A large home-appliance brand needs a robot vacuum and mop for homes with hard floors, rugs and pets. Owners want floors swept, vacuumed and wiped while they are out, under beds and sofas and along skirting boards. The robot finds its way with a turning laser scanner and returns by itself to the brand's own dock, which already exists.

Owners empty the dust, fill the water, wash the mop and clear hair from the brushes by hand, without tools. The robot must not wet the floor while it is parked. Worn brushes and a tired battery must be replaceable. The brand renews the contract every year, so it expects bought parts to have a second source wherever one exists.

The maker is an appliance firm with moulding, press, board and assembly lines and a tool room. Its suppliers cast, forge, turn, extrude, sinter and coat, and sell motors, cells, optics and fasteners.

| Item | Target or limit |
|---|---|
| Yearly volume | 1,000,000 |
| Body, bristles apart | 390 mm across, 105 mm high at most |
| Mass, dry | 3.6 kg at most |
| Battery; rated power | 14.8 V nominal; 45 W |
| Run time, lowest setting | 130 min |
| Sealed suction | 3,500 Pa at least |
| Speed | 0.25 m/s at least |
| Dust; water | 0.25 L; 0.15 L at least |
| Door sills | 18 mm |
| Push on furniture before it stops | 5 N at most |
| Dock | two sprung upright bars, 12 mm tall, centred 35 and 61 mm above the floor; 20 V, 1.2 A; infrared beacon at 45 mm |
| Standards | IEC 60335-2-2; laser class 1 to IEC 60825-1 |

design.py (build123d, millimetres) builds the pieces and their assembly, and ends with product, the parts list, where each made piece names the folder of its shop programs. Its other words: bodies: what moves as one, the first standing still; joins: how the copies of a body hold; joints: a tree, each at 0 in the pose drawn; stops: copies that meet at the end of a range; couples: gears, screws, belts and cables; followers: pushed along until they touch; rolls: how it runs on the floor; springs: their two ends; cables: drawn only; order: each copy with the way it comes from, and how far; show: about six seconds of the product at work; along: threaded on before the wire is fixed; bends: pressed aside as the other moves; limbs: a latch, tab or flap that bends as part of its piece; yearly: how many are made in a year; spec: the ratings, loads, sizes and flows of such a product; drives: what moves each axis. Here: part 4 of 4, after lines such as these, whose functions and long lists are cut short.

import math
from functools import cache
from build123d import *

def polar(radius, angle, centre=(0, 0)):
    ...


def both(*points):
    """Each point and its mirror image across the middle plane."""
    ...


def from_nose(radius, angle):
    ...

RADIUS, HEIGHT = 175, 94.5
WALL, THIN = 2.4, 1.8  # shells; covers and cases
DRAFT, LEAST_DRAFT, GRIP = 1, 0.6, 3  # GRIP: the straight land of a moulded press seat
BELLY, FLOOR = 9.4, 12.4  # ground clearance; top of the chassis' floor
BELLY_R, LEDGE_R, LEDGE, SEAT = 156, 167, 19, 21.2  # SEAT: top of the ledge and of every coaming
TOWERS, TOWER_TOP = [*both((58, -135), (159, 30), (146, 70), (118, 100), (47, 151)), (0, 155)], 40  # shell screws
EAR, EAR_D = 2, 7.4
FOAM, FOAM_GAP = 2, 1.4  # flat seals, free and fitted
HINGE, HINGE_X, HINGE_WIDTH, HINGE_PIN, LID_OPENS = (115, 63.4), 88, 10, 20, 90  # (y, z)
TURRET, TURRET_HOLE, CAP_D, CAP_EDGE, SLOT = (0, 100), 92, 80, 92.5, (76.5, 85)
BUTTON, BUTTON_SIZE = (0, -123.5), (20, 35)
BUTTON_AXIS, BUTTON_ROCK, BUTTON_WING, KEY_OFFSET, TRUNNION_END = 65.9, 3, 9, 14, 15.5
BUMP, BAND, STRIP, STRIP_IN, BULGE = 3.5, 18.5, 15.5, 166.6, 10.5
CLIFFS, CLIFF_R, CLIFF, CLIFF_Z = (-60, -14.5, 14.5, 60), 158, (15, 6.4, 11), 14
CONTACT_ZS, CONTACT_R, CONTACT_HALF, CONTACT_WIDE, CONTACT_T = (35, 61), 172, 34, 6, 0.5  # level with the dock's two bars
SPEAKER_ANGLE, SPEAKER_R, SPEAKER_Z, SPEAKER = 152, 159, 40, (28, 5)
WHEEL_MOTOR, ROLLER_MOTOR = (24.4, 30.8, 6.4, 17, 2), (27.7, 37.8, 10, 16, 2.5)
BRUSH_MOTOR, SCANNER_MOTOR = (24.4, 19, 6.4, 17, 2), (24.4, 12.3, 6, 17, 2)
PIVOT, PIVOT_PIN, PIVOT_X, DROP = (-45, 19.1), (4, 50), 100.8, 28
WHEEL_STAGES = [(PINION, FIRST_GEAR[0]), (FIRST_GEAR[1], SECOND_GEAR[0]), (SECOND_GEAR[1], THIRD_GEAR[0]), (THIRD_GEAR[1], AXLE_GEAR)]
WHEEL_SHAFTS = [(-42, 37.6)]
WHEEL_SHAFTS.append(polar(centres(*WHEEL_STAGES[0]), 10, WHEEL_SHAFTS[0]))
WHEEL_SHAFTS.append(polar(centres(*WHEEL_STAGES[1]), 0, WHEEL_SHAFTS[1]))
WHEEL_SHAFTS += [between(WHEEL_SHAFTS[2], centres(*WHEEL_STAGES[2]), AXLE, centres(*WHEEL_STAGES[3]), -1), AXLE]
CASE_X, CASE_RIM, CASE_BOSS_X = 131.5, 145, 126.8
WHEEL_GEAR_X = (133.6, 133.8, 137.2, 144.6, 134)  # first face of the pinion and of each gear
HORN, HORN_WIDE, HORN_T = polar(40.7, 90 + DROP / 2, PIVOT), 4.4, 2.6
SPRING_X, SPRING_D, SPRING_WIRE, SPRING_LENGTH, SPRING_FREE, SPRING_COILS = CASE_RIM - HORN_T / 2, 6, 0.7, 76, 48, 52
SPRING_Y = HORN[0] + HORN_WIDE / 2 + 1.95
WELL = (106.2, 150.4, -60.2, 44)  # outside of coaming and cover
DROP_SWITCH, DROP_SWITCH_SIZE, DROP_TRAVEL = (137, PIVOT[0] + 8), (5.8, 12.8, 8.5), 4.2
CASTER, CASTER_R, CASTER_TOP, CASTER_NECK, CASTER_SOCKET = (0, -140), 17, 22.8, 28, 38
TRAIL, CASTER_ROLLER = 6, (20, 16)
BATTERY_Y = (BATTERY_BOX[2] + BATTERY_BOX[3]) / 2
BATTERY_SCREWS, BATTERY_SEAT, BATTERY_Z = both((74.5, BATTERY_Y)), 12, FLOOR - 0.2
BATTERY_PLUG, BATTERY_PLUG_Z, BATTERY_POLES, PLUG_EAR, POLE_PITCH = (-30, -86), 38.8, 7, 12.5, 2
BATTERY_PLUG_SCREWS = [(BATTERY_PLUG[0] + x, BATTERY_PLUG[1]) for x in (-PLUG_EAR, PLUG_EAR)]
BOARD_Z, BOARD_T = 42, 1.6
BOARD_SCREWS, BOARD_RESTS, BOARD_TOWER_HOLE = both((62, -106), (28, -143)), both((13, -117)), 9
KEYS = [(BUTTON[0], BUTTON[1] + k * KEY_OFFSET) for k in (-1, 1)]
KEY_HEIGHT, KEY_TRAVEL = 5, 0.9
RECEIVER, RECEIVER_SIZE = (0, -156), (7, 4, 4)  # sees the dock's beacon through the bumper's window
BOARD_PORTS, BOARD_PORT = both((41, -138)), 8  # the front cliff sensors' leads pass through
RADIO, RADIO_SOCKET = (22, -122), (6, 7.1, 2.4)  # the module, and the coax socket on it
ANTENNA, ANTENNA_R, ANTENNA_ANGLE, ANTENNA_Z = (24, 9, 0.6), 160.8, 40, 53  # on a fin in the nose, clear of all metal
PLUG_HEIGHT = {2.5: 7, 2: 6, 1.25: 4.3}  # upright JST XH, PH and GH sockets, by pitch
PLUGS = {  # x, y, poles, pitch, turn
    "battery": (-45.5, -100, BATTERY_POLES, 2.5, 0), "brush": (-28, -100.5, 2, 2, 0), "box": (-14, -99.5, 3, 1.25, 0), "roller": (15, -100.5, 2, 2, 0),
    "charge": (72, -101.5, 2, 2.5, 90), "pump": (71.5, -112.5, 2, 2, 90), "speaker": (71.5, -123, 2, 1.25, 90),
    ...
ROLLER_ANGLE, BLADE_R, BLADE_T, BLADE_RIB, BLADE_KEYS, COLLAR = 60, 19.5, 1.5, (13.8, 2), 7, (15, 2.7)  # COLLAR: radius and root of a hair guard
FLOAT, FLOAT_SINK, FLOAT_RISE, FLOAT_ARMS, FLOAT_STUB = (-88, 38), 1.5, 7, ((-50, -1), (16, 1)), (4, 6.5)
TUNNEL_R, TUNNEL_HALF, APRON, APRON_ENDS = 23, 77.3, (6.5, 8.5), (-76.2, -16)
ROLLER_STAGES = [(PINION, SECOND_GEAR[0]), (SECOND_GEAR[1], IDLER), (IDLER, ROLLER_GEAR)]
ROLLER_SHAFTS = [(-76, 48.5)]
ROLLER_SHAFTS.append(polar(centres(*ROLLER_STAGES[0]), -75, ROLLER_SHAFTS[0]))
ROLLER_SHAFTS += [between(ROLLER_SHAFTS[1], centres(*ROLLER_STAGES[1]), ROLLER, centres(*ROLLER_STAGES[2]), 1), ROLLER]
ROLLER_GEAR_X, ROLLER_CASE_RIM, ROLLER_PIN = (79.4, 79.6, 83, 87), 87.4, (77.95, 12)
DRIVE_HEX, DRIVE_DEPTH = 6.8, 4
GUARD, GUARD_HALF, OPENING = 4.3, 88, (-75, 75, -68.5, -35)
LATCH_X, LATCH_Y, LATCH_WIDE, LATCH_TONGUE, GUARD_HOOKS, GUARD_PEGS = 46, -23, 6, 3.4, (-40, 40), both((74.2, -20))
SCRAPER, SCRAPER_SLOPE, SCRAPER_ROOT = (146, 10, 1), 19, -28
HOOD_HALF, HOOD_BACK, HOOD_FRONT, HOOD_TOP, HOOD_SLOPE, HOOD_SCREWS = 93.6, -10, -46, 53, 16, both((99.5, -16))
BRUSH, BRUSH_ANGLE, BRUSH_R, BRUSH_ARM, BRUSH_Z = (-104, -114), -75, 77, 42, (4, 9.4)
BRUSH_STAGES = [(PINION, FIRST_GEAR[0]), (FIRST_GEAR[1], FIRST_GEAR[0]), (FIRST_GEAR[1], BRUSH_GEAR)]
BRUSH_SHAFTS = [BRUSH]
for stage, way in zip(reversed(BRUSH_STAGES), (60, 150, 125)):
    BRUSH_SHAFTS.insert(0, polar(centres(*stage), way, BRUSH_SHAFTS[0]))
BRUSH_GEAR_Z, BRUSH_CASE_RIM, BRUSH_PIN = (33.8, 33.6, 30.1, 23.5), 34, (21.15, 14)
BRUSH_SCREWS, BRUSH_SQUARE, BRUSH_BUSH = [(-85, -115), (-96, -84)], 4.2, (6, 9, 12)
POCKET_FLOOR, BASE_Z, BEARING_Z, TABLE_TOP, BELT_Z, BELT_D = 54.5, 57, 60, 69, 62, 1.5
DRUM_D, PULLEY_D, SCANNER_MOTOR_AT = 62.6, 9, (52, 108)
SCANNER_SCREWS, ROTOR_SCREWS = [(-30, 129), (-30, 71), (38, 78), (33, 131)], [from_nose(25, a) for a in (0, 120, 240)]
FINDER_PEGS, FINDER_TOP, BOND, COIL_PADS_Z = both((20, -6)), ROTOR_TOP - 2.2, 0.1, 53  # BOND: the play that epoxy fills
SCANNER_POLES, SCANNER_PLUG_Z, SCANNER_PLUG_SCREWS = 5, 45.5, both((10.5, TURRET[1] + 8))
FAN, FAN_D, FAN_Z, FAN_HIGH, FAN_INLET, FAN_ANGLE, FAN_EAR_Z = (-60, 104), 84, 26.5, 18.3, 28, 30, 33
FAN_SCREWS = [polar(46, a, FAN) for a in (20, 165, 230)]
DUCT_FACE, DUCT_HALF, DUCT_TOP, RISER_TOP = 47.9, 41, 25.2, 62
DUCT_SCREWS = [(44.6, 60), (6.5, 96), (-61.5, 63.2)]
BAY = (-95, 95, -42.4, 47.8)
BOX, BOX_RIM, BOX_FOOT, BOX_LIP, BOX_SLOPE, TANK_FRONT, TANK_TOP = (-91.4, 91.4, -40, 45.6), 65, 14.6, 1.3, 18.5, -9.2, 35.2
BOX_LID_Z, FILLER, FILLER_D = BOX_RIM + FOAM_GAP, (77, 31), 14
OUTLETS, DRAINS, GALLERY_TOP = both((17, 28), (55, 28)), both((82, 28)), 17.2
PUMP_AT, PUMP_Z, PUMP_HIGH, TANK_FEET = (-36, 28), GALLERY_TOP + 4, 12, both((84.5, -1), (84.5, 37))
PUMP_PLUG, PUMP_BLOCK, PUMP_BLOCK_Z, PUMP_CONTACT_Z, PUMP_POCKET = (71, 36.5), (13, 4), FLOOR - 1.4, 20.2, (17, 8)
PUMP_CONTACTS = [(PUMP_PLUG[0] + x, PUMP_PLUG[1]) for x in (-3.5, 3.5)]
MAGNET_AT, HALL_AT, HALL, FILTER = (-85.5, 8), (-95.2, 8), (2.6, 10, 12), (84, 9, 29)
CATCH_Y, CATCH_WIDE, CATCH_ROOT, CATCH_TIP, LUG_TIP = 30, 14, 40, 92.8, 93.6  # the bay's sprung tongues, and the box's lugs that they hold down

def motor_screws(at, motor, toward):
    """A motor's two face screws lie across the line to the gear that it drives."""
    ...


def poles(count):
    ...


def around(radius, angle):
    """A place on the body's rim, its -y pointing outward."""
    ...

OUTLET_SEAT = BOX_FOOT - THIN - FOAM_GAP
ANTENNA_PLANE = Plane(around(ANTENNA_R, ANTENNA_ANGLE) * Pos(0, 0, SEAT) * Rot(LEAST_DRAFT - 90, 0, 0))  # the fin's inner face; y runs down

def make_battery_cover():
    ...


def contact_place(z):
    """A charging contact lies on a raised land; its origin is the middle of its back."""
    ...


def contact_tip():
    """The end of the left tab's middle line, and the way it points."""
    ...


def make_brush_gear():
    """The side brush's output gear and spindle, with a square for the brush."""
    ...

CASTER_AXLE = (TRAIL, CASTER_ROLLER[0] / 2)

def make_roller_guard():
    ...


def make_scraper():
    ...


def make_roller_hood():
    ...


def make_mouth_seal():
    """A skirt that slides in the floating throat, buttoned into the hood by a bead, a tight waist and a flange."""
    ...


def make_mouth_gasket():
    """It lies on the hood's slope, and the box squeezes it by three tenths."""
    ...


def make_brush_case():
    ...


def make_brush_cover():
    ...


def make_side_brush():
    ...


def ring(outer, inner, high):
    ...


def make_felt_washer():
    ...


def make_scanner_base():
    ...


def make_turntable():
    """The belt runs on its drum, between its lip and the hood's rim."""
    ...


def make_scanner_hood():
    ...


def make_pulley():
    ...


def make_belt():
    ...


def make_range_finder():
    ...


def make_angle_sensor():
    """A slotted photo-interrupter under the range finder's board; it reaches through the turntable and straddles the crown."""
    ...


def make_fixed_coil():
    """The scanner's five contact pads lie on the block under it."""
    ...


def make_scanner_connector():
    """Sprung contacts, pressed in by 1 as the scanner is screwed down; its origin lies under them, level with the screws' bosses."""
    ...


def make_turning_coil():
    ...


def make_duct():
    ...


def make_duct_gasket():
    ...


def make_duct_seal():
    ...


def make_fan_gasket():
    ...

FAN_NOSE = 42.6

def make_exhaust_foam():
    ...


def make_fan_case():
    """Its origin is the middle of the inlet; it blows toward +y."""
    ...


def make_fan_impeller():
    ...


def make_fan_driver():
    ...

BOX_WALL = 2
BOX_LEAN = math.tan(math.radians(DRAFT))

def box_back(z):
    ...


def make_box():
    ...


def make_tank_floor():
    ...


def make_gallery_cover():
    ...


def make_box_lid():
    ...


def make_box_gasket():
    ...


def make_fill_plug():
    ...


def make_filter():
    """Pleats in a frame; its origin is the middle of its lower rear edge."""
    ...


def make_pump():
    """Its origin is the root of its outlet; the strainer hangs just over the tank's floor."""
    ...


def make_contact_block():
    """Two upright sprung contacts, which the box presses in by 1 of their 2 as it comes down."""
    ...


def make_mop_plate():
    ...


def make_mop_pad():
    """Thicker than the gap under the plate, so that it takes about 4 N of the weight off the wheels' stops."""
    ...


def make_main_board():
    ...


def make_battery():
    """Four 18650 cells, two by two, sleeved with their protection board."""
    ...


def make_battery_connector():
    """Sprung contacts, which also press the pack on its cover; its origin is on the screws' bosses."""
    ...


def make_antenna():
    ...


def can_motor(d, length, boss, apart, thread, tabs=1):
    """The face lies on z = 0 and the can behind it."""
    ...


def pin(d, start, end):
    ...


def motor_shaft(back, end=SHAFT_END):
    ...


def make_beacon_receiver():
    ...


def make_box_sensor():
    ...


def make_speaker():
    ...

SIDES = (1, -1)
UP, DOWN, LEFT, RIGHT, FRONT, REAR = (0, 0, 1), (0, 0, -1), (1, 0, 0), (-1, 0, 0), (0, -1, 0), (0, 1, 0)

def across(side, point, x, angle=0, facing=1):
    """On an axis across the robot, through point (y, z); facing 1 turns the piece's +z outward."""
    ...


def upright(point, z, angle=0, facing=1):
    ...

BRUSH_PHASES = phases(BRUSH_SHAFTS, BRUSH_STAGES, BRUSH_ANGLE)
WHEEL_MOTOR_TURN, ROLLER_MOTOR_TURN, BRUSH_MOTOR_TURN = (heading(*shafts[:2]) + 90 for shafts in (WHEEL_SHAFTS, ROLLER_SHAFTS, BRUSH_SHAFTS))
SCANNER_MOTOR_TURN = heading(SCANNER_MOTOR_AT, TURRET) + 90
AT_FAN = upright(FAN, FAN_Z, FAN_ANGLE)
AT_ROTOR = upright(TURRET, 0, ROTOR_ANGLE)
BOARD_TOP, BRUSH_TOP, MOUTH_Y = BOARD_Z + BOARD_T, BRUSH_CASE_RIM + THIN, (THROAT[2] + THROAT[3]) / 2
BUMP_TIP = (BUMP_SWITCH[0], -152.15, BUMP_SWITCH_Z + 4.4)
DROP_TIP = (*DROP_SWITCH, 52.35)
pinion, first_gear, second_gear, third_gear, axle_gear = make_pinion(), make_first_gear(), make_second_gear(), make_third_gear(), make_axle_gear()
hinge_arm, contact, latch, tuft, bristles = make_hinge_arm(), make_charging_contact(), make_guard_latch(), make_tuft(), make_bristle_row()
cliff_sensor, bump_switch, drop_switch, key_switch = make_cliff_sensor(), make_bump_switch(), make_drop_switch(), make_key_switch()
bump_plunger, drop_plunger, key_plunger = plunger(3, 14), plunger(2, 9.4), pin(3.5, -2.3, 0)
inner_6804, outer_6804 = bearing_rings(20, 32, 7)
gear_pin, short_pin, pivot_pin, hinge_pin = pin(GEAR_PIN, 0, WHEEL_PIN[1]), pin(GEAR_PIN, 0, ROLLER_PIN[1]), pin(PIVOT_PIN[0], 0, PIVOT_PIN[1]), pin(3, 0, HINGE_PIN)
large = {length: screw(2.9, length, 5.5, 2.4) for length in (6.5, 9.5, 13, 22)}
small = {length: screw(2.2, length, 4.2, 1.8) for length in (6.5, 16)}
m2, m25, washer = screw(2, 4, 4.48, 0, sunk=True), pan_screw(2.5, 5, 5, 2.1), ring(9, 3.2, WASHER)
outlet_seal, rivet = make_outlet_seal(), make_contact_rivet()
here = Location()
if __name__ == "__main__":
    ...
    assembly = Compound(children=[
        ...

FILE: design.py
        here * make_roller_guard(),  # Roller guard-1
        *[upright((side * LATCH_X, LATCH_Y), APRON[0], 90 - 90 * side) * Rot(90, 0, 0) * latch for side in SIDES],  # Guard latch
        Pos(0, SCRAPER_ROOT, GUARD) * Rot(SCRAPER_SLOPE, 0, 0) * make_scraper(),  # Scraper-1
        here * make_roller_hood(),  # Roller hood-1
        here * make_mouth_seal(),  # Mouth seal-1
        Pos(0, MOUTH_Y, HOOD_SLOPE - MOUTH_Y) * Rot(-45, 0, 0) * make_mouth_gasket(),  # Mouth gasket-1
        *[upright(p, SEAT + EAR) * large[9.5] for p in HOOD_SCREWS],  # Hood screw

        here * make_brush_case(),  # Brush case-1
        here * make_brush_cover(),  # Brush cover-1
        *[upright(p, BRUSH_TOP) * large[22] for p in BRUSH_SCREWS],  # Brush case screw
        upright(BRUSH_SHAFTS[0], BRUSH_TOP, BRUSH_MOTOR_TURN, -1) * can_motor(*BRUSH_MOTOR),  # Brush motor-1
        upright(BRUSH_SHAFTS[0], BRUSH_TOP, BRUSH_PHASES[0], -1) * motor_shaft(BRUSH_MOTOR[1] - 0.5),  # Brush motor shaft-1
        *[upright(p, BRUSH_CASE_RIM, 0, -1) * m2 for p in motor_screws(BRUSH_SHAFTS[0], BRUSH_MOTOR, BRUSH_SHAFTS[1])],  # Motor screw
        upright(BRUSH_SHAFTS[0], BRUSH_GEAR_Z[0], BRUSH_PHASES[0], -1) * pinion,  # Pinion
        *[upright(BRUSH_SHAFTS[k], BRUSH_GEAR_Z[k], BRUSH_PHASES[k], -1) * first_gear for k in (1, 2)],  # First gear
        upright(BRUSH, BRUSH_GEAR_Z[3], BRUSH_ANGLE) * make_brush_gear(),  # Brush gear-1
        *[upright(p, BRUSH_PIN[0]) * gear_pin for p in BRUSH_SHAFTS[1:3]],  # Gear pin
        upright(BRUSH, SEAT + THIN - BRUSH_BUSH[2]) * ring(BRUSH_BUSH[1], BRUSH_BUSH[0], BRUSH_BUSH[2]),  # Brush bush-1
        upright(BRUSH, BRUSH_Z[1]) * make_felt_washer(),  # Felt washer-1
        upright(BRUSH, 0, BRUSH_ANGLE) * make_side_brush(),  # Side brush-1
        *[upright(BRUSH, 0, BRUSH_ANGLE + a) * tuft for a in (0, 120, 240)],  # Tuft

        here * make_scanner_base(),  # Scanner base-1
        *[upright(p, BASE_Z + 2) * small[6.5] for p in SCANNER_SCREWS],  # Scanner screw
        upright(SCANNER_MOTOR_AT, BASE_Z, SCANNER_MOTOR_TURN) * can_motor(*SCANNER_MOTOR),  # Scanner motor-1
        upright(SCANNER_MOTOR_AT, BASE_Z) * motor_shaft(SCANNER_MOTOR[1] - 0.5, 7),  # Scanner motor shaft-1
        *[upright(p, BASE_Z + 2) * m2 for p in motor_screws(SCANNER_MOTOR_AT, SCANNER_MOTOR, TURRET)],  # Motor screw
        upright(SCANNER_MOTOR_AT, BELT_Z) * make_pulley(),  # Pulley-1
        Pos(0, 0, BELT_Z) * make_belt(),  # Belt-1
        upright(TURRET, BEARING_Z) * inner_6804,  # Scanner bearing inner-1
        upright(TURRET, BEARING_Z) * outer_6804,  # Scanner bearing outer-1
        upright(TURRET, BASE_Z + 2) * make_fixed_coil(),  # Fixed coil-1
        upright(TURRET, SCANNER_PLUG_Z) * make_scanner_connector(),  # Scanner connector-1
        upright(TURRET, TABLE_TOP, 0, -1) * make_turning_coil(),  # Turning coil-1
        AT_ROTOR * make_turntable(),  # Turntable-1
        AT_ROTOR * make_range_finder(),  # Range finder-1
        AT_ROTOR * make_angle_sensor(),  # Angle sensor-1
        AT_ROTOR * make_scanner_hood(),  # Scanner hood-1
        *[AT_ROTOR * upright(p, TABLE_TOP + THIN) * small[6.5] for p in ROTOR_SCREWS],  # Rotor screw

        here * make_duct(),  # Duct-1
        Pos(0, 0, SEAT - FOAM_GAP) * make_duct_seal(),  # Duct seal-1
        *[upright(p, SEAT + EAR) * large[9.5] for p in DUCT_SCREWS],  # Duct screw
        Pos(0, DUCT_FACE, SEAT) * Rot(90 - LEAST_DRAFT, 0, 0) * Pos(0, -SEAT) * make_duct_gasket(),  # Duct gasket-1
        upright(FAN, DUCT_TOP) * make_fan_gasket(),  # Fan gasket-1
        AT_FAN * make_fan_case(),  # Fan case-1
        AT_FAN * make_fan_impeller(),  # Fan impeller-1
        AT_FAN * Pos(0, 0, FAN_HIGH + 4.4) * make_fan_driver(),  # Fan driver-1
        AT_FAN * Pos(0, FAN_NOSE, FAN_HIGH / 2) * Rot(-90, 0, 0) * make_exhaust_foam(),  # Exhaust foam-1
        *[upright(p, FAN_EAR_Z + EAR) * large[9.5] for p in FAN_SCREWS],  # Fan screw

        here * make_box(),  # Box-1
        here * make_tank_floor(),  # Tank floor-1
        here * make_gallery_cover(),  # Gallery cover-1
        upright(PUMP_AT, PUMP_Z) * make_pump(),  # Pump-1
        across(1, (MAGNET_AT[1], BOX_FOOT - THIN + 3.2), MAGNET_AT[0] - 1.5) * pin(6, 0, 3),  # Magnet-1
        *[upright(p, PUMP_CONTACT_Z, 0, -1) * rivet for p in PUMP_CONTACTS],  # Pump contact
        Pos(0, box_back(TANK_TOP + BOX_WALL) - BOX_WALL, TANK_TOP + BOX_WALL) * Rot(-DRAFT, 0, 0) * make_filter(),  # Filter-1
        Pos(0, 0, BOX_RIM) * make_box_gasket(),  # Box gasket-1
        here * make_box_lid(),  # Box lid-1
        upright(FILLER, BOX_LID_Z + THIN) * make_fill_plug(),  # Fill plug-1
        *[upright(p, OUTLET_SEAT) * outlet_seal for p in OUTLETS],  # Outlet seal
        upright(PUMP_PLUG, PUMP_BLOCK_Z) * make_contact_block(),  # Contact block-1
        upright(HALL_AT, FLOOR) * make_box_sensor(),  # Box sensor-1
        here * make_mop_plate(),  # Mop plate-1
        here * make_mop_pad(),  # Mop pad-1

        Pos(0, 0, BOARD_Z) * make_main_board(),  # Main board-1
        *[upright(p, BOARD_TOP) * large[9.5] for p in BOARD_SCREWS],  # Board screw
        *[upright(p, BOARD_TOP) * key_switch for p in KEYS],  # Key switch
        *[upright(p, BOARD_TOP + KEY_HEIGHT) * key_plunger for p in KEYS],  # Key plunger
        upright(RECEIVER, BOARD_TOP) * make_beacon_receiver(),  # Beacon receiver-1
        upright(BATTERY_PLUG, BATTERY_PLUG_Z) * make_battery_connector(),  # Battery connector-1
        *[upright(p, BATTERY_PLUG_Z + 2) * small[6.5] for p in BATTERY_PLUG_SCREWS],  # Connector screw
        *[upright(p, SCANNER_PLUG_Z + 2) * small[6.5] for p in SCANNER_PLUG_SCREWS],  # Connector screw
        ANTENNA_PLANE.location * Pos(0, SEAT - ANTENNA_Z) * make_antenna(),  # Antenna-1
        upright((0, BATTERY_Y), BATTERY_Z) * make_battery(),  # Battery-1
        here * make_battery_cover(),  # Battery cover-1
        *[upright(p, BATTERY_SEAT, 0, -1) * small[6.5] for p in BATTERY_SCREWS],  # Battery screw
        around(SPEAKER_R, SPEAKER_ANGLE) * Pos(0, 0, SPEAKER_Z) * Rot(90, 0, 0) * make_speaker(),  # Speaker-1
    ])


# ---- The product ----

WHITE, GREY, BLACK, ORANGE = "#f4f4f2 plastic", "#8d9094 plastic", "#1c1d1f plastic", "#f26a12 plastic"
HANDS = {"left": (1, 1), "right": (-1, 2)}  # side, and the number of its copies


def made(material, finish, *names, **words):
    return {name: {"folder": name.lower().replace(" ", "_"), "material": material, "finish": finish, **words} for name in names}


def standard(size, *names):
    return {name: {"bought": size} for name in names}


def unit(bought, *parts, **words):
    """The pieces of one bought unit: (name, material, finish, grams)."""
    return {name: {"bought": bought, "material": material, "finish": finish, "grams": grams, **(words if k == 0 else {})}
            for k, (name, material, finish, grams) in enumerate(parts)}


def motor_unit(bought, name, sizes, grams, rotor_grams, *more):
    holes = [{"male": False, "d": sizes[4], "pitch": {2: 0.4, 2.5: 0.45}[sizes[4]], "from": [x, 0, 0], "to": [x, 0, -4]} for x, _ in both((sizes[3] / 2, 0))]
    return unit(bought, (name, "zinc steel", "zinc steel", grams), (f"{name} shaft", "steel", "steel", rotor_grams), *more, threads=holes)


def copies(name, *numbers):
    """copies("Pin", 3) names Pin-1 to Pin-3; copies("Pin", 4, 6) names Pin-4 to Pin-6."""
    return [f"{name}-{n}" for n in range(numbers[0] if numbers[1:] else 1, numbers[-1] + 1)]


def share(name, n, count):
    """The n-th set of count copies."""
    return copies(name, (n - 1) * count + 1, n * count)


def hinge(name, on, at, axis=LEFT, **words):
    return {"name": name, "type": "hinge", "on": on, "moves": name, "at": at, "axis": axis, **words}


def slide(name, at, axis, travel, **words):
    return {"name": name, "type": "slide", "on": "chassis", "moves": name, "at": at, "axis": axis, "range": travel, **words}


def put(names, way=None, travel=40, **words):
    return {"put": [names] if isinstance(names, str) else names, **({"from": way, "travel": travel} if way else {}), **words}


def ratio(stages):
    return math.prod(large[1] / small[1] for small, large in stages)


def train(joints, gears, stages):
    """The couples of a spur train; joints and gears run from the motor to the output."""
    return [{"follows": joints[k], "drive": joints[k + 1], "ratio": -large[1] / small[1], "between": gears[k:k + 2]}
            for k, (small, large) in reversed(list(enumerate(stages)))]


def drive(joint, motor, reduction, efficiency, rated, stall, rpm, rotor=None):
    """What a motor's rated and stall torque in N m, and its speed under load, give at the joint."""
    name, _, number = motor.rpartition("-")
    return {"joint": joint, "by": [motor, rotor or f"{name} shaft-{number}"], "rated": round(rated * reduction * efficiency, 4),
            "peak": round(stall * reduction * efficiency, 4), "speed": round(6 * rpm / reduction), "brake": False}


def lead(d, finish, *corners, starts="chassis", ends=None):
    """A cable along straight runs, bent round each corner; ends is the moving link that its last point lies on."""
    points, bend = [Vector(corner) for corner in corners], 3.2 * d
    ways = [(b - a).normalized() for a, b in zip(points, points[1:])]
    marks = [(points[0], ways[0])]
    for corner, before, after in zip(points[1:], ways, ways[1:]):
        reach = bend * math.tan(math.radians(before.get_angle(after)) / 2)
        marks += [(corner - before * reach, before), (corner + after * reach, after)]
    marks.append((points[-1], ways[-1]))
    marks = [m for m, following in zip(marks, marks[1:]) if (following[0] - m[0]).length > 1.5] + marks[-1:]
    through = [[starts, [round(v, 2) for v in at], [round(v, 3) for v in way]] for at, way in marks]
    through[-1][0] = ends or starts
    return {"d": d, "finish": finish, "through": through}


def from_plug(name, d, finish, *corners, pin=0, **words):
    """A lead that rises out of a socket of the main board, pin poles off its middle, and bends over toward its first corner."""
    x, y, _, pitch, turn = PLUGS[name]
    at, top = polar(pin * pitch, turn, (x, y)), BOARD_TOP + PLUG_HEIGHT[pitch]
    return lead(d, finish, (*at, top), (*at, top + 3.3 * d + 0.3), *corners, **words)


def wires(name, d, *corners, tabs=(), spread=(0.75, 0.75, 0.75), **words):
    """Single wires side by side, one for each pole of a socket; they end abreast, or on a motor's two tabs."""
    count, bundle = PLUGS[name][2], []
    last = (Vector(corners[-1]) - Vector(corners[-2])).normalized()
    for k, colour in enumerate({2: ("red", "black"), 3: ("red", "yellow", "black"), 7: (*["red"] * 3, "yellow", *["black"] * 3)}[count]):
        pin = k - (count - 1) / 2
        shift = Vector(spread) * d * pin
        way = [Vector(corner) + shift for corner in corners]
        way = [*way, tabs[k]] if tabs else [*way[:-1], way[-1] - last * shift.dot(last)]
        bundle.append(from_plug(name, d, f"{colour} rubber", *way, pin=pin, **words))
    return bundle


def motor_tabs(at, motor, turn):
    return [polar(side * motor[0] / 3, turn, at) for side in SIDES]


def along_rim(side, z):
    """Round the outside of a wheel cover, behind the chassis' fingers."""
    return [(side * 116, -108, z + 6), (side * 153, -62, z), (side * 153, WELL[3] + 4, z)]


SCANNER_WIRES_Z = 45.5  # the lowest wire of the flat bundle


def to_scanner(k):
    """The k-th wire of the scanner's flat bundle, along the right wheel cover and over the fan to its connector."""
    z, x, level = SCANNER_WIRES_Z + k, poles(SCANNER_POLES)[k], SCANNER_PLUG_Z + 2.5
    return [*along_rim(-1, z), (-120, 66, z), (-40, 72, z), (x - 14, 80 - 2 * k, z), (x, 88 - k, level), (x, TURRET[1] - 3, level)]


def to_scanner_motor(side, tab):
    """From the end of the coil's block, down and up again to a tab of the scanner's motor."""
    y, z = TURRET[1] + 1.25 * side, COIL_PADS_Z + 1.5
    return [(SCANNER_POLES * POLE_PITCH / 2 + 0.5, y, z), (16, y + 2.4, z), (29, y + 4.4, 38), (*tab, 38), (*tab, BASE_Z - SCANNER_MOTOR[1] - 1)]


def to_contact(z):
    """The last run of a charging lead, into the eye of its contact's tab."""
    (x, y), way = contact_tip()
    tip = (x, y + contact_place(z).position.Y)
    return [(*polar(reach, way, tip), z) for reach in (9, 0)]


def to_contact_block(side):
    """Round the left wheel cover, down behind the bay and along the groove in its floor."""
    x, z, low = PUMP_PLUG[0] + 0.65 * side, 47 + 0.6 * side, PUMP_BLOCK_Z + 0.7
    return [*along_rim(1, z), (130, 61, z), (x, 66, z), (x, 58, SEAT + 3), (x, BAY[3] + 0.6, SEAT + 3), (x, BAY[3] + 0.6, low), (x, PUMP_PLUG[1] + PUMP_BLOCK[1] / 2, low)]


def to_pump_contact(k):
    """From the pump's motor, over the rim of the potting cup and down to a stud; both ends lie on the tank floor."""
    (x, y), start, z = PUMP_CONTACTS[k], PUMP_AT[1] - 3 - 2 * k, PUMP_CONTACT_Z + 9.5
    return [(PUMP_AT[0] + 28, start, z), (x - 16, start, z), (x, y, z), (x, y, PUMP_CONTACT_Z + 4)]


def to_antenna():
    socket, feed = (*[a + b for a, b in zip(RADIO, RADIO_SOCKET)], BOARD_TOP + RADIO_SOCKET[2]), from_nose(ANTENNA_R - 2.3, ANTENNA_ANGLE)
    return [socket, (socket[0], socket[1] - 8, socket[2] + 2), (28, -146, 57), (66, -145, 57), (*from_nose(ANTENNA_R - 13, ANTENNA_ANGLE - 4), 57),
            (*from_nose(ANTENNA_R - 8, ANTENNA_ANGLE), ANTENNA_Z), (*feed, ANTENNA_Z)]


WHEEL_JOINTS = ["wheel rotor", "first gear", "second gear", "third gear", "wheel"]
ROLLER_JOINTS = ["roller rotor", "roller second gear", "idler", "roller"]
BRUSH_JOINTS = ["brush rotor", "brush first gear", "brush second gear", "side brush"]
BELT_RATIO = (DRUM_D + BELT_D) / (PULLEY_D + BELT_D)
BODIES, JOINS, JOINTS, STOPS, COUPLES, FOLLOWERS, LIMBS, SPRINGS, DRIVES, CABLES, WHEEL_MODULES = {}, [], [], [], [], [], [], [], [], [], []

for hand, (side, n) in HANDS.items():
    arm, outward, inward = f"{hand} arm", (side, 0, 0), (-side, 0, 0)
    case, cover, well_cover = (f"{hand.title()} {name}-1" for name in ("gear case", "gear cover", "wheel cover"))
    shafts = [f"{hand} {name}" for name in WHEEL_JOINTS]
    gears = [f"{name}-{n}" for name in ("Pinion", "First gear", "Second gear", "Third gear", "Axle gear")]
    motor = [f"{name}-{n}" for name in ("Wheel motor", "Wheel motor shaft", "Wheel encoder")]
    bearing = [f"Axle bearing {part}-{n}" for part in ("inner", "outer")]
    BODIES |= {arm: [case, cover, motor[0], motor[2], bearing[1], *share("Gearbox screw", n, 3), *share("Motor screw", n, 2), *share("Gear pin", n, 3)],
               shafts[0]: [motor[1], gears[0]], shafts[1]: [gears[1]], shafts[2]: [gears[2]], shafts[3]: [gears[3]],
               shafts[4]: [f"Wheel hub-{n}", f"Tyre-{n}", f"Axle-{n}", bearing[0], gears[4]],
               f"{hand} drop switch": [f"Drop plunger-{n}"], f"{hand} bump switch": [f"Bump plunger-{n}"]}
    JOINS += [*[[p, case, "press"] for p in (*share("Gear pin", n, 3), bearing[1])], [gears[0], motor[1], "press"],
              *[[f"Axle-{n}", part, "press"] for part in (f"Wheel hub-{n}", bearing[0], gears[4])], [f"Tyre-{n}", f"Wheel hub-{n}", "overmould"],
              [f"Drop switch-{n}", well_cover, "press"], [f"Hinge pin-{n}", f"Hinge arm-{n}", "press"], [f"Charging contact-{n}", "Contact carrier-1", "snap"],
              [f"Guard latch-{n}", "Roller guard-1", "weld"], [f"Guard latch-{n}", "Roller housing-1", "snap"],
              [f"Pump contact-{n}", "Tank floor-1", "glue"],  # the epoxy fills the cup over the shank and its lead
              [f"Bristle row-{n}", "Roller core-1", "press"],  # a staple wedges each tuft in its hole
              [f"Short gear pin-{n}", "Roller gear case-1", "press"], [f"Gear pin-{6 + n}", "Brush case-1", "press"], [f"Key switch-{n}", "Main board-1", "solder"]]
    JOINTS += [hinge(arm, "chassis", (side * CASE_X, *PIVOT), RIGHT, range=[0, DROP], lifted=True),
               *[hinge(name, arm, (side * x, *at)) for name, x, at in zip(shafts, (*WHEEL_GEAR_X[:4], CASE_X), WHEEL_SHAFTS)],
               slide(f"{hand} drop switch", both(DROP_TIP)[n - 1], DOWN, [0, DROP_TRAVEL]), slide(f"{hand} bump switch", both(BUMP_TIP)[n - 1], REAR, [0, BUMP])]
    STOPS += [{"joint": arm, "at": at, "between": [case, well_cover]} for at in (0, DROP)]
    COUPLES += train(shafts, gears, WHEEL_STAGES)
    FOLLOWERS += [{"joint": f"{hand} drop switch", "between": [f"Drop plunger-{n}", case], "toward": 1},
                  {"joint": f"{hand} bump switch", "between": [f"Bump plunger-{n}", "Bumper-1"], "toward": -1},
                  {"joint": f"{hand} catch", "between": [f"{hand} catch", "Tank floor-1"], "toward": -1}]
    (x0, x1), reach = sorted((side * (CATCH_TIP - 0.2), side * (BAY[1] + 2.2))), CATCH_WIDE / 2 + 0.6
    LIMBS.append({"name": f"{hand} catch", "of": "Top shell-1", "box": [(x0, CATCH_Y - reach, FLOOR), (x1, CATCH_Y + reach, CATCH_ROOT - 1)],
                  "at": (side * (BAY[1] + 0.5), CATCH_Y, CATCH_ROOT), "axis": (0, -side, 0), "range": [0, 2.4]})
    SPRINGS.append({"copy": f"Wheel spring-{n}", "from": [arm, (side * SPRING_X, SPRING_Y, HORN[1])], "to": ["chassis", (side * SPRING_X, SPRING_Y + SPRING_LENGTH, HORN[1])]})
    DRIVES.append(drive(shafts[4], motor[0], ratio(WHEEL_STAGES), 0.72, 0.0035, 0.02, 5600))
    WHEEL_MODULES += [
        {"group": f"{hand} wheel", "steps": [put(f"Wheel hub-{n}"), put(f"Tyre-{n}", in_place="poured"), put(f"Axle-{n}", inward)]},  # the tyre is injected over its hub
        {"group": f"{hand} module", "steps": [
            put(case), put(bearing, outward), put(share("Gear pin", n, 3), outward), put(motor, inward), put(share("Motor screw", n, 2), outward),
            put(gears[0], outward), put(f"@{hand} wheel", inward), put(gears[4], outward), *[put(gear, outward) for gear in gears[1:4]],
            put(cover, outward), put(share("Gearbox screw", n, 3), outward)]}]
    port = BOARD_PORTS[n - 1]
    CABLES += [
        from_plug(f"{hand} wheel", 2.4, "black rubber", (side * 98, -92, 58.4), (side * 98, -77, 32), (side * 97, PIVOT[0] - 15, 46.4), (side * 97, PIVOT[0] - 2, 46.4), ends=arm),
        *wires(f"{hand} drop", 1, (side * 120, -102, 60), (side * 137, -66, 60.4), (side * 137, DROP_SWITCH[1] - DROP_SWITCH_SIZE[1] / 2, 60.4)),
        *wires(f"{hand} bump", 1, (side * 93, -126, 53), (side * 93, -126, 28), (side * 83.5, -134.5, 28)),
        *wires(f"{hand} cliff", 1, (side * 90, -121, 53), (side * 104, -118, 41), (side * 126, -101, 39), (*from_nose(CLIFF_R, side * 60), 39),
               (*from_nose(CLIFF_R, side * 60), CLIFF_Z + CLIFF[2] + 3)),
        *wires(f"{hand} front cliff", 1, (*port, 53), (*port, 26.6), (*from_nose(CLIFF_R - 1.7, side * 14.5), 26.6), spread=(1.2, 0, 0)),
        from_plug("charge", 1.4, ("red rubber", "black rubber")[n - 1], *along_rim(1, 41.6 + 1.6 * n), (104, 72, 37 + 1.6 * n), (64, 132, 37 + 1.6 * n),
                  (44, 140, CONTACT_ZS[n - 1] - 6 * (n - 1)), *to_contact(CONTACT_ZS[n - 1]), pin=n - 1.5),
        lead(1.2, ("red rubber", "black rubber")[n - 1], *to_pump_contact(n - 1), starts="box")]

product = {
    "name": "Robot vacuum and mop with laser scanner",
    "yearly": 1000000,
    "pieces": {
        **made("PC-ABS V0", WHITE, "Chassis", "Top shell", "Contact carrier", "Battery cover", "Left wheel cover", "Right wheel cover", "Roller hood", "Duct", "Brush cover"),
        **made("ABS", WHITE, "Roller guard", "Mop plate"),
        **made("ABS", BLACK, "Wheel hub", "Roller housing"),
        **made("PA6-GF30", BLACK, "Roller gear case"),  # the motor's can runs at about 100 C
        **made("acetal (POM)", BLACK, "Roller gear cover"),
        **made("PC-ABS", BLACK, "Scanner base", "Turntable"),
        **made("PA6-GF30", WHITE, "Hinge arm"),
        **made("ABS", ORANGE, "Roller core", "Guard latch", "Scanner hood"),
        **made("PC", "clear", "Box", "Tank floor", "Gallery cover", "Box lid"),
        **made("PC-ABS", WHITE, "Lid", "Rear panel", "Turret cap", "Button", "Bumper", "Bumper strip"),
        **made("PC", "#101012 plastic", "Window"),
        **made("acetal (POM)", WHITE, "Left gear case", "Right gear case", "Left gear cover", "Right gear cover", "First gear", "Third gear", "Idler", "Caster fork",
               "Brush case"),
        **made("acetal (POM)", GREY, "End cap"),
        **made("acetal (POM)", ORANGE, "Pulley"),
        **made("PA6", "#e9e2cc plastic", "Pinion", "Second gear", "Axle gear", "Roller gear", "Brush gear"),
        **made("PA6", BLACK, "Caster roller"),
        **made("TPE", "black rubber", "Tyre"),
        **made("TPU", WHITE, "Side brush"),
        **made("silicone", GREY, "Mouth seal", "Fill plug"),
        **made("TPE", "#f26a12 rubber", "Roller blade"),
        **made("rubber", "black rubber", "Scraper"),
        **made("foam", "black foam", "Duct gasket", "Fan gasket", "Box gasket", "Exhaust foam", "Duct seal", "Mouth gasket", "Outlet seal"),
        **made("felt", "#b9bcc0 felt", "Felt washer", "Mop pad"),
        **made("cold-heading steel C10C", "zinc steel", "Axle", "Caster stem"),
        **made("spring steel", "steel", "Wheel spring"),
        **made("stainless spring steel 301", "stainless steel", "Bumper spring", flexible=True),
        **made("phosphor bronze", "nickel", "Charging contact", flexible=True),
        **made("FR4", "green", "Main board"),
        **standard("TAPPING 2.9x6.5", "Hinge screw", "Float screw"),
        **standard("TAPPING 2.9x9.5", "Well screw", "Hood screw", "Duct screw", "Fan screw", "Board screw", "Carrier screw"),
        **standard("TAPPING 2.9x13", "Shell screw"),
        **standard("TAPPING 2.9x22", "Brush case screw"),
        **standard("TAPPING 2.2x6.5", "Cap screw", "Lid screw", "Button screw", "Strip screw", "Switch screw", "Gearbox screw", "Scanner screw",
                   "Rotor screw", "Battery screw", "Spring screw", "Connector screw"),
        **standard("TAPPING 2.2x16", "Roller case screw"),
        **standard("ISO10642 M2x4", "Motor screw"),  # both sizes come with a thread-locking patch
        **standard("ISO7045 M2.5x5", "Roller motor screw"),
        **standard("ISO2338 2x14", "Gear pin"),
        **standard("ISO2338 2x12", "Short gear pin"),
        **standard("ISO2338 3x20", "Hinge pin"),
        **standard("ISO2338 4x50", "Pivot pin"),
        **standard("BEARING 686", "Axle bearing inner", "Axle bearing outer"),
        **standard("BEARING 688", "Roller bearing inner", "Roller bearing outer"),
        **standard("BEARING 6804", "Scanner bearing inner", "Scanner bearing outer"),
        **standard("MAGNET 6x3", "Magnet"),
        **{name: {"bought": "large or penny washer ISO7093 M3, 9 x 0.8, zinc steel", "material": "mild steel", "finish": "zinc steel", "grams": 0.35}
           for name in ("Hinge washer", "Button washer", "Float washer")},
        **motor_unit("brushed DC motor 370, 14.4 V, 6800 rpm, 1.1 A stalled, with Hall encoder", "Wheel motor", WHEEL_MOTOR, 58, 2, ("Wheel encoder", "FR4", "green", 2)),
        **motor_unit("brushed DC motor 385, 14.4 V, 11400 rpm, 2 mm shaft", "Roller motor", ROLLER_MOTOR, 86, 1),
        **motor_unit("brushed DC motor 320, 14.4 V, 6500 rpm", "Brush motor", BRUSH_MOTOR, 33, 0.6),
        **motor_unit("brushed DC motor 300, 5 V, 4200 rpm", "Scanner motor", SCANNER_MOTOR, 22, 0.5),
        **unit("brushless motor 14.4 V 28 W with 4000 Pa blower and driver", ("Fan case", "PC-ABS", BLACK, 122), ("Fan impeller", "PA6-GF30", BLACK, 49), ("Fan driver", "FR4", "green", 7)),
        **unit("triangulating laser range finder module 5 V 1 W, class 1, 0.16 to 8 m, with slotted photo-interrupter for angle and speed",
               ("Range finder", "PC", "#08080a plastic", 40), ("Angle sensor", "PC", BLACK, 0.4)),
        **unit("rotary transformer 5 V 2 W with optical data link and 5 contact pads", ("Fixed coil", "ferrite and copper", "copper", 6), ("Turning coil", "ferrite and copper", "copper", 2.5)),
        **unit("submersible micro diaphragm pump 5 V 0.5 W with strainer", ("Pump", "PP", BLACK, 16)),
        **unit("lithium-ion battery pack 14.8 V 3200 mAh, 4 cells 18650, with protection board and thermistor", ("Battery", "lithium-ion cells", "#2f6fc0 plastic", 210)),
        **unit("spring contact battery connector, 7 poles, 3 A each", ("Battery connector", "PA6", BLACK, 2.4)),
        **unit("spring contact connector, 5 poles, 1 A, 2 travel", ("Scanner connector", "PA6", BLACK, 1.4)),
        **unit("self-adhesive flex antenna 2.4 GHz, 24 x 9, with 1.13 coax and U.FL plug", ("Antenna", "FR4", BLACK, 0.9)),
        **unit("infrared reflective cliff sensor 3.3 V, 10 to 100 mm", ("Cliff sensor", "PC", "#101012 plastic", 2)),
        **unit("optical bump switch 3.3 V with sprung plunger", ("Bump switch", "PC", BLACK, 1.6), ("Bump plunger", "acetal (POM)", WHITE, 0.2)),
        **unit("plunger detector switch with collar, 4.5 travel, closes 1.5 in, 30 V 0.1 A", ("Drop switch", "PA6", BLACK, 0.7), ("Drop plunger", "acetal (POM)", WHITE, 0.05)),
        **unit("SMD long-travel key switch, 6 mm square, 5 high, closes at 0.45 of 0.9 travel, 1.6 N", ("Key switch", "PA6", BLACK, 0.22), ("Key plunger", "PA6", BLACK, 0.03)),
        **unit("Hall switch module 3.3 V, either pole, 3 mT", ("Box sensor", "FR4", "green", 0.7)),
        **unit("SMD infrared receiver 3.3 V, side-looking, tuned to the dock's beacon", ("Beacon receiver", "PC", "#101012 plastic", 0.2)),
        **unit("spring contact connector, 2 poles, 1 A, 2 travel", ("Contact block", "PA6", BLACK, 0.7)),
        **unit("nickel-plated contact stud 5 x 0.8, shank 2 x 4", ("Pump contact", "brass", "nickel", 0.25)),
        **unit("voice speaker 28 mm, 8 ohm, 0.5 W", ("Speaker", "zinc steel", BLACK, 5.4)),
        **unit("pleated E11 filter 84 x 29 x 9", ("Filter", "filter paper", "#f0efe6 paper", 10)),
        **unit("dowel pin 3 x 24, knurled at one end", ("Caster axle", "steel", "steel", 1.3)),
        **unit("sintered bronze bush 6 x 9 x 12", ("Brush bush", "sintered bronze", "bronze", 2.8)),
        **unit("round drive belt 1.5 mm, endless, 220 long", ("Belt", "polyurethane", "black rubber", 0.45), flexible=True),
        **unit("nylon bristle bundle", ("Tuft", "nylon bristles", "#e6e6e4 plastic", 0.3), flexible=True),
        **unit("nylon bristle tufts with staples, 31 to a row", ("Bristle row", "nylon bristles", BLACK, 2.2), flexible=True),
    },
    "bodies": {
        "chassis": ["Chassis-1"],
        **BODIES,
        "caster": ["Caster fork-1", "Caster stem-1", "Caster axle-1"],
        "caster roller": ["Caster roller-1"],
        "roller housing": ["Roller housing-1", "Roller gear case-1", "Roller gear cover-1", *copies("Roller case screw", 2), "Gearbox screw-7", "Roller motor-1",
                           *copies("Roller motor screw", 2), *copies("Short gear pin", 2), "Roller bearing outer-1", "Roller bearing inner-2", "End cap-1",
                           "Roller guard-1", *copies("Guard latch", 2), "Scraper-1"],
        "roller rotor": ["Roller motor shaft-1", "Pinion-3"],
        "roller second gear": ["Second gear-3"],
        "idler": ["Idler-1"],
        "roller": ["Roller core-1", "Roller gear-1", "Roller bearing inner-1", "Roller bearing outer-2", "Roller blade-1", *copies("Bristle row", 2)],
        "brush rotor": ["Brush motor shaft-1", "Pinion-4"],
        "brush first gear": ["First gear-3"],
        "brush second gear": ["First gear-4"],
        "side brush": ["Brush gear-1", "Side brush-1", *copies("Tuft", 3)],  # the square carries the torque
        "scanner rotor": ["Scanner motor shaft-1", "Pulley-1"],
        "scanner": ["Turntable-1", "Range finder-1", "Angle sensor-1", "Scanner hood-1", "Scanner bearing outer-1", "Turning coil-1", *copies("Rotor screw", 3)],
        "fan": ["Fan impeller-1"],
        "bumper": ["Bumper-1", "Window-1", "Bumper strip-1", *copies("Strip screw", 6)],
        "lid": ["Lid-1", *copies("Hinge arm", 2), *copies("Hinge pin", 2), *copies("Lid screw", 2)],
        "button": ["Button-1"],
        "power key": ["Key plunger-1"],
        "home key": ["Key plunger-2"],
        "box": ["Box-1", "Tank floor-1", "Gallery cover-1", "Pump-1", "Magnet-1", *copies("Pump contact", 2), "Filter-1", "Box gasket-1", "Box lid-1", "Fill plug-1"],
    },
    "joins": [
        *JOINS,
        ["Rear panel-1", "Top shell-1", "snap"], ["Window-1", "Bumper-1", "weld"],  # all welds are ultrasonic; their energy directors are drawn melted
        *[[name, "Chassis-1", "snap"] for name in copies("Cliff sensor", 4)], ["Box sensor-1", "Chassis-1", "press"], ["Speaker-1", "Chassis-1", "press"],
        ["Contact block-1", "Chassis-1", "press"], ["Antenna-1", "Chassis-1", "glue"], ["Beacon receiver-1", "Main board-1", "solder"],
        *[[name, "Chassis-1", "glue"] for name in (*copies("Outlet seal", 4), "Duct seal-1")], ["Mouth gasket-1", "Roller hood-1", "glue"],
        ["Caster stem-1", "Caster fork-1", "press"], ["Caster axle-1", "Caster fork-1", "press"],
        ["Pinion-3", "Roller motor shaft-1", "press"], ["Roller bearing outer-1", "Roller gear case-1", "press"], ["Roller bearing inner-1", "Roller gear-1", "press"],
        ["Roller blade-1", "Roller core-1", "overmould"], ["Roller bearing outer-2", "Roller core-1", "press"], ["Roller bearing inner-2", "End cap-1", "press"],
        ["Roller guard-1", "Roller housing-1", "snap"], ["Scraper-1", "Roller guard-1", "glue"], ["Mouth seal-1", "Roller hood-1", "snap"],
        ["Pinion-4", "Brush motor shaft-1", "press"], ["Brush bush-1", "Brush case-1", "press"], ["Side brush-1", "Brush gear-1", "snap"], *[[tuft, "Side brush-1", "glue"] for tuft in copies("Tuft", 3)],
        ["Pulley-1", "Scanner motor shaft-1", "press"], ["Scanner bearing inner-1", "Scanner base-1", "glue"], ["Scanner bearing outer-1", "Turntable-1", "glue"],
        ["Fixed coil-1", "Scanner base-1", "glue"], ["Turning coil-1", "Range finder-1", "glue"], ["Range finder-1", "Turntable-1", "press"],
        ["Duct gasket-1", "Duct-1", "glue"], ["Fan gasket-1", "Duct-1", "glue"], ["Exhaust foam-1", "Fan case-1", "glue"],
        ["Tank floor-1", "Box-1", "weld"], ["Gallery cover-1", "Tank floor-1", "weld"], ["Pump-1", "Gallery cover-1", "press"], ["Magnet-1", "Tank floor-1", "glue"],
        ["Box gasket-1", "Box lid-1", "glue"], ["Box lid-1", "Box-1", "snap"], ["Fill plug-1", "Box-1", "press"],
        ["Mop plate-1", "Chassis-1", "snap"], ["Mop pad-1", "Mop plate-1", "glue"],  # the pad clings to hook tape on the plate, and peels off to be washed
    ],
    "joints": [
        *JOINTS,
        hinge("caster", "chassis", (*CASTER, CASTER_NECK), UP),
        hinge("caster roller", "caster", (0, CASTER[1] + TRAIL, CASTER_AXLE[1])),
        hinge("roller housing", "chassis", (0, *FLOAT), range=[-FLOAT_SINK, FLOAT_RISE], lifted=True),
        *[hinge(name, "roller housing", (x, *at)) for name, x, at in zip(ROLLER_JOINTS, ROLLER_GEAR_X, ROLLER_SHAFTS)],
        *[hinge(name, "chassis", (*at, z), UP) for name, z, at in zip(BRUSH_JOINTS, BRUSH_GEAR_Z, BRUSH_SHAFTS)],
        hinge("scanner", "chassis", (*TURRET, BEARING_Z), UP),
        hinge("scanner rotor", "chassis", (*SCANNER_MOTOR_AT, BELT_Z), UP),
        hinge("fan", "chassis", (*FAN, FAN_Z + FAN_HIGH), UP),
        slide("bumper", (0, -RADIUS, SEAT), REAR, [0, BUMP]),
        hinge("lid", "chassis", (0, *HINGE), RIGHT, range=[0, LID_OPENS], holds_by="hand"),  # open, it leans 5 degrees past centre
        hinge("button", "chassis", (*BUTTON, BUTTON_AXIS), range=[-BUTTON_ROCK, BUTTON_ROCK], holds_by="hand"),  # the springs of the two keys level it
        *[slide(name, (*at, BOARD_TOP + KEY_HEIGHT), DOWN, [0, KEY_TRAVEL]) for name, at in zip(("power key", "home key"), KEYS)],
        slide("box", (0, 0, BOX_RIM), UP, [0, 65], comes_out=True, holds_by="hand", after={"lid": LID_OPENS}),  # lifted, it is in the hand; seated, the catches hold it
    ],
    "stops": [
        *STOPS,
        {"joint": "roller housing", "at": -FLOAT_SINK, "between": ["Roller housing-1", "Chassis-1"]},
        {"joint": "roller housing", "at": FLOAT_RISE, "between": ["Roller housing-1", "Roller hood-1"]},
        *[{"joint": "bumper", "at": at, "between": ["Bumper strip-1", "Chassis-1"]} for at in (0, BUMP)],
        {"joint": "box", "at": 0, "between": ["Tank floor-1", "Chassis-1"]},
        {"joint": "lid", "at": 0, "between": ["Lid-1", "Top shell-1"]},
        {"joint": "lid", "at": LID_OPENS, "between": ["Hinge arm-1", "Top shell-1"]},
        *[{"joint": "button", "at": at, "between": ["Button-1", "Top shell-1"]} for at in (-BUTTON_ROCK, BUTTON_ROCK)],
    ],
    "couples": [
        *COUPLES,
        *train(ROLLER_JOINTS, ["Pinion-3", "Second gear-3", "Idler-1", "Roller gear-1"], ROLLER_STAGES),
        *train(BRUSH_JOINTS, ["Pinion-4", "First gear-3", "First gear-4", "Brush gear-1"], BRUSH_STAGES),
        {"follows": "scanner rotor", "drive": "scanner", "between": ["Pulley-1", "Turntable-1"], "belt": "Belt-1"},
    ],
    "followers": [*FOLLOWERS, *[{"joint": name, "between": [f"Key plunger-{k}", "Button-1"], "toward": -1} for k, name in enumerate(("power key", "home key"), 1)]],
    "limbs": LIMBS,
    "springs": SPRINGS,
    "bends": [["Bumper spring-1", "Bumper-1"], ["Mouth seal-1", "Roller housing-1"]],
    "drives": [
        *DRIVES,
        drive("roller", "Roller motor-1", ratio(ROLLER_STAGES), 0.8, 0.008, 0.022, 9600),  # its peak is that of the 2 A cut-off
        drive("side brush", "Brush motor-1", ratio(BRUSH_STAGES), 0.75, 0.0014, 0.008, 5200),
        drive("scanner", "Scanner motor-1", BELT_RATIO, 0.85, 0.0006, 0.0027, 2000),
        drive("fan", "Fan case-1", 1, 1, 0.009, 0.02, 23000, "Fan impeller-1"),
    ],
    "rolls": {"along": FRONT, "wheels": [["left wheel", "Tyre-1"], ["right wheel", "Tyre-2"], ["caster roller", "Caster roller-1"]]},
    # Rails. Battery: 14.8 V, 3 A at full power and 6.9 A with every motor jammed, through three 3 A poles a side and an 8 A fuse.
    #   Dock: 20 V, 1.2 A, through the two rear contacts ("charge") to a charger chip that holds 1.05 A, then 16.8 V.
    #   5 V, 2 A from a buck converter that battery or dock feeds; the power key or the dock starts it, and the controller holds it on or lets it drop.
    #   3.3 V, 0.5 A from a regulator. Motor rail: the battery behind a switch that opens whenever the controller is off or its watchdog resets it,
    #   and, without the controller, when a wheel drops: both drop switches lie in series in the line that holds it on.
    #   The wheel motors' bridges run their gates on 5 V, so that they can short the motors with the rail off too.
    # Motor rail: wheel motors by two H-bridges, 1.1 A stalled (leads "left wheel" and "right wheel", which also carry the encoders' 3.3 V and pulses);
    #   roller, 0.9 A and cut off at 2 A, and side brush, 0.2 A and cut off at 0.3 A, by a MOSFET and a shunt each ("roller", "brush");
    #   fan, 2 A, by its own driver with PWM and tacho ("fan"); by a shunt at the battery the controller trims it to hold the sum at 45 W.
    # 5 V: range finder and its angle sensor by a load switch and the coils; each range comes back with its bearing, by which the controller
    #   sets the MOSFET of the scanner's motor ("scanner"); pump by a MOSFET ("pump", then the box's contacts); amplifier ("speaker").
    # 3.3 V: the radio module, with a coax to its antenna; the beacon's receiver, on the board; four cliff sensors, two bump switches, two drop switches and the box sensor, each by the lead of its name.
    # There is no stop button and no brake: a key, a bump, a cliff or a fully dropped wheel makes the controller short the wheel motors.
    "cables": [
        *CABLES,
        *wires("battery", 1.6, (*BATTERY_PLUG, 56.2), (*BATTERY_PLUG, BATTERY_PLUG_Z + 3), spread=(1.25, 0, 0)),
        *wires("roller", 1.3, (6, -80, 58), (18, -72, 53), spread=(1, 1, 0), ends="roller housing",
               tabs=[(TUNNEL_HALF - ROLLER_MOTOR[1] - 3, *p) for p in motor_tabs(ROLLER_SHAFTS[0], ROLLER_MOTOR, ROLLER_MOTOR_TURN)]),
        *wires("brush", 1.1, (-33, -99, 61), (-60, -94, 61), (-92, -84, 59), spread=(0.4, 1.1, 0),
               tabs=[(*p, BRUSH_TOP + BRUSH_MOTOR[1] + 1) for p in motor_tabs(BRUSH_SHAFTS[0], BRUSH_MOTOR, BRUSH_MOTOR_TURN)]),
        *wires("box", 1, (-15, -76, 58), (-40, -70, 58), (-101.5, -62, 58), (-101.5, HALL_AT[1], 58), (-101.5, HALL_AT[1], 22.9), (HALL_AT[0] - HALL[0] / 2, HALL_AT[1], 22.9),
               spread=(0.6, 1.1, 0.6)),
        from_plug("fan", 2.6, "black rubber", *along_rim(-1, 44), (-120, 58, 51.6), (-68, 64, 51.8), (*polar(11.5, FAN_ANGLE - 90, FAN), 51.8)),
        *[from_plug("scanner", 1, f"{colour} rubber", *to_scanner(k), pin=k - 2) for k, colour in enumerate(("red", "black", "yellow", "red", "black"))],
        *[lead(1, f"{colour} rubber", *to_scanner_motor(side, tab))
          for side, colour, tab in zip(SIDES, ("red", "black"), motor_tabs(SCANNER_MOTOR_AT, SCANNER_MOTOR, SCANNER_MOTOR_TURN))],
        *[from_plug("pump", 1, f"{colour} rubber", *to_contact_block(side), pin=side / 2) for side, colour in zip(SIDES, ("red", "black"))],
        lead(1.13, "black rubber", *to_antenna()),
        *wires("speaker", 1, *along_rim(1, 50), (124, 70, 50), (112, 84, 36), (*from_nose(SPEAKER_R - 20, SPEAKER_ANGLE), 36), (*from_nose(SPEAKER_R - SPEAKER[1], SPEAKER_ANGLE), 36)),
    ],
    "order": [
        *WHEEL_MODULES,
        {"group": "roller drive", "steps": [
            put("Roller gear case-1"), put(["Roller bearing inner-1", "Roller bearing outer-1"], LEFT), put(copies("Short gear pin", 2), LEFT),
            put(["Roller motor-1", "Roller motor shaft-1"], RIGHT), put(copies("Roller motor screw", 2), LEFT), put("Pinion-3", LEFT), put("Second gear-3", LEFT),
            put("Idler-1", LEFT), put("Roller gear-1", LEFT), put("Roller gear cover-1", LEFT), put("Gearbox screw-7", LEFT)]},
        {"group": "roller unit", "steps": [put("Roller housing-1"), put("@roller drive", LEFT, 50), put(copies("Roller case screw", 2), LEFT)]},
        {"group": "roller", "steps": [
            put("Roller core-1"), put("Roller blade-1", in_place="poured"),  # the blades are injected over the core
            *[put(f"Bristle row-{n}", (0, *polar(1, ROLLER_ANGLE + 180 * n + 90))) for n in (1, 2)],
            put(["Roller bearing inner-2", "Roller bearing outer-2"], RIGHT), put("End cap-1", RIGHT)]},
        {"group": "guard", "steps": [put("Roller guard-1"), put(copies("Guard latch", 2), UP), put("Scraper-1", DOWN)]},
        {"group": "hood", "steps": [put("Roller hood-1"), put("Mouth seal-1", UP), put("Mouth gasket-1", (0, 1, 1))]},
        {"group": "brush motor", "steps": [
            put("Brush cover-1"), put(["Brush motor-1", "Brush motor shaft-1"], UP), put(copies("Motor screw", 5, 6), DOWN), put("Pinion-4", DOWN)]},
        {"group": "brush drive", "steps": [
            put("Brush case-1"), put("Brush bush-1", UP), put(copies("Gear pin", 7, 8), UP), put("Brush gear-1", UP), put("First gear-4", UP), put("First gear-3", UP)]},
        {"group": "side brush", "steps": [put("Side brush-1"), put(copies("Tuft", 3), DOWN)]},
        {"group": "scanner head", "steps": [
            put("Turntable-1"), put(["Range finder-1", "Angle sensor-1"], UP), put("Scanner hood-1", UP), put(copies("Rotor screw", 3), UP),
            put(["Scanner bearing inner-1", "Scanner bearing outer-1"], DOWN), put(["Turning coil-1"], DOWN)]},
        {"group": "scanner", "steps": [
            put("Scanner base-1"), put(["Scanner motor-1", "Scanner motor shaft-1"], DOWN), put(copies("Motor screw", 7, 8), UP), put("Pulley-1", UP),
            put("Fixed coil-1", UP), put("@scanner head", UP)]},
        {"group": "duct", "steps": [put("Duct-1"), put("Duct gasket-1", FRONT), put("Fan gasket-1", UP)]},
        {"group": "fan", "steps": [put(["Fan case-1", "Fan impeller-1", "Fan driver-1"]), put("Exhaust foam-1", (*polar(1, FAN_ANGLE + 90), 0))]},
        {"group": "board", "steps": [put("Main board-1"), put(["Key switch-1", "Key plunger-1"], UP), put(["Key switch-2", "Key plunger-2"], UP), put("Beacon receiver-1", UP)]},
        {"group": "carrier", "steps": [put("Contact carrier-1"), put(copies("Charging contact", 2), REAR)]},
        {"group": "shell", "steps": [
            put("Top shell-1"), put("Button-1", DOWN), put(copies("Button washer", 2), DOWN), put(copies("Button screw", 2), DOWN)]},
        {"group": "tank floor", "steps": [put("Tank floor-1"), put("Gallery cover-1", UP), put("Pump-1", UP), put(["Magnet-1", *copies("Pump contact", 2)], DOWN)]},
        {"group": "box lid", "steps": [put("Box lid-1"), put("Box gasket-1", DOWN)]},
        {"group": "box", "steps": [
            put("Box-1"), put("@tank floor", DOWN), put("Filter-1", (0, BOX_LEAN, 1)), put("@box lid", UP), put("Fill plug-1", UP)]},
        {"group": "lid", "steps": [put("Lid-1"), put(copies("Hinge arm", 2), DOWN), put(copies("Lid screw", 2), DOWN), put("Hinge pin-1", LEFT), put("Hinge pin-2", RIGHT)]},
        {"group": "bumper", "steps": [put("Bumper-1"), put("Window-1", REAR)]},
        {"group": "mop", "steps": [put("Mop plate-1"), put("Mop pad-1", DOWN)]},

        put("Chassis-1"),
        put([*copies("Cliff sensor", 4), *copies("Outlet seal", 4), "Box sensor-1", "Speaker-1", "Contact block-1", "Battery connector-1", "Duct seal-1"], UP),
        put(copies("Connector screw", 2), UP),
        put(["Bump switch-1", "Bump plunger-1"], UP), put(["Bump switch-2", "Bump plunger-2"], UP), put(copies("Switch screw", 2), UP),
        {"group": "caster", "steps": [put("Caster fork-1"), put("Caster roller-1", DOWN), put("Caster axle-1", LEFT)]},
        put("@caster", DOWN), put("Caster stem-1", UP),
        put("Bumper spring-1", UP), put(copies("Spring screw", 2), UP),
        put("@roller unit", UP, 70), put(copies("Float washer", 2), UP), put(copies("Float screw", 2), UP),
        put("@hood", UP), put(copies("Hood screw", 2), UP),
        put("@brush drive", UP), put("@brush motor", UP), put(copies("Brush case screw", 2), UP),
        put("@left module", UP, 70), put("Pivot pin-1", LEFT, 70), put("@right module", UP, 70), put("Pivot pin-2", RIGHT, 70),
        put(["Left wheel cover-1", "Right wheel cover-1"], UP, 60), put(copies("Well screw", 6), UP),
        put(["Drop switch-1", "Drop plunger-1"], UP), put(["Drop switch-2", "Drop plunger-2"], UP), put(copies("Wheel spring", 2), UP),  # stretched and hooked on
        put("@duct", UP), put(copies("Duct screw", 3), UP), put("@fan", UP), put(copies("Fan screw", 3), UP),
        put("Scanner connector-1", UP), put(copies("Connector screw", 3, 4), UP), put("@carrier", UP), put(copies("Carrier screw", 2), UP),
        put("Antenna-1", (*from_nose(-1, ANTENNA_ANGLE), 0), 15),
        put("@board", UP), put(copies("Board screw", 4), UP),  # every lead is plugged now; none crosses to the shell or the scanner
        put("@shell", UP, 70), put(copies("Shell screw", len(TOWERS)), DOWN),
        put("@scanner", UP), put(copies("Scanner screw", 4), UP), put("Belt-1", in_place="wound"),  # the belt is stretched over the head
        put("Turret cap-1", UP), put(copies("Cap screw", 4), UP),
        put("@box", UP, 70),
        put("@lid", UP), put(copies("Hinge washer", 4), UP), put(copies("Hinge screw", 4), UP), put("Rear panel-1", UP),
        put("@bumper", FRONT, 190), put("Bumper strip-1", DOWN), put(copies("Strip screw", 6), DOWN),
        put("Battery-1", DOWN), put("Battery cover-1", DOWN), put(copies("Battery screw", 2), DOWN),
        put("@roller", path=[(-DRIVE_DEPTH - 0.2, 0, 0), (0, 0, -50)]), put("@guard", DOWN),
        put("Felt washer-1", DOWN), put("@side brush", DOWN), put("@mop", DOWN),
    ],
    "show": [
        {"move": {"button": BUTTON_ROCK}, "seconds": 0.2},
        {"move": {"button": 0}, "seconds": 0.2},
        {"move": {"roll": 260, "scanner": 1080, "side brush": 720, "roller": 2160, "fan": 3600}, "seconds": 2.4, "steady": True},
        {"move": {"roll": 264, "bumper": BUMP, "scanner": 1260, "side brush": 840, "roller": 2520, "fan": 4200}, "seconds": 0.4},
        {"move": {"roll": 100, "bumper": 0, "scanner": 1800, "side brush": 1200, "roller": 3600, "fan": 6000}, "seconds": 1.4},
        {"move": {"lid": LID_OPENS}, "seconds": 0.7},
        {"move": {"box": 60}, "seconds": 0.5},
        {"move": {"box": 0}, "seconds": 0.5},
        {"move": {"lid": 0}, "seconds": 0.7},
    ],
    "spec": {"size": [2 * RADIUS, 2 * RADIUS, HEIGHT], "grams": 3200, "volts": 14.8, "watts": 45, "run_hours": 2.17,
             "flows": [{"of": "air", "in": (0, -26, 25), "out": (0, 26, 48), "bore": 8},
                       {"of": "air", "in": (0, BOX[3], 49), "out": (*FAN, FAN_Z + 1), "bore": 8},
                       {"of": "water", "in": (20, 10, 25), "out": (*OUTLETS[0], BELLY + 1), "bore": 1}]},
}
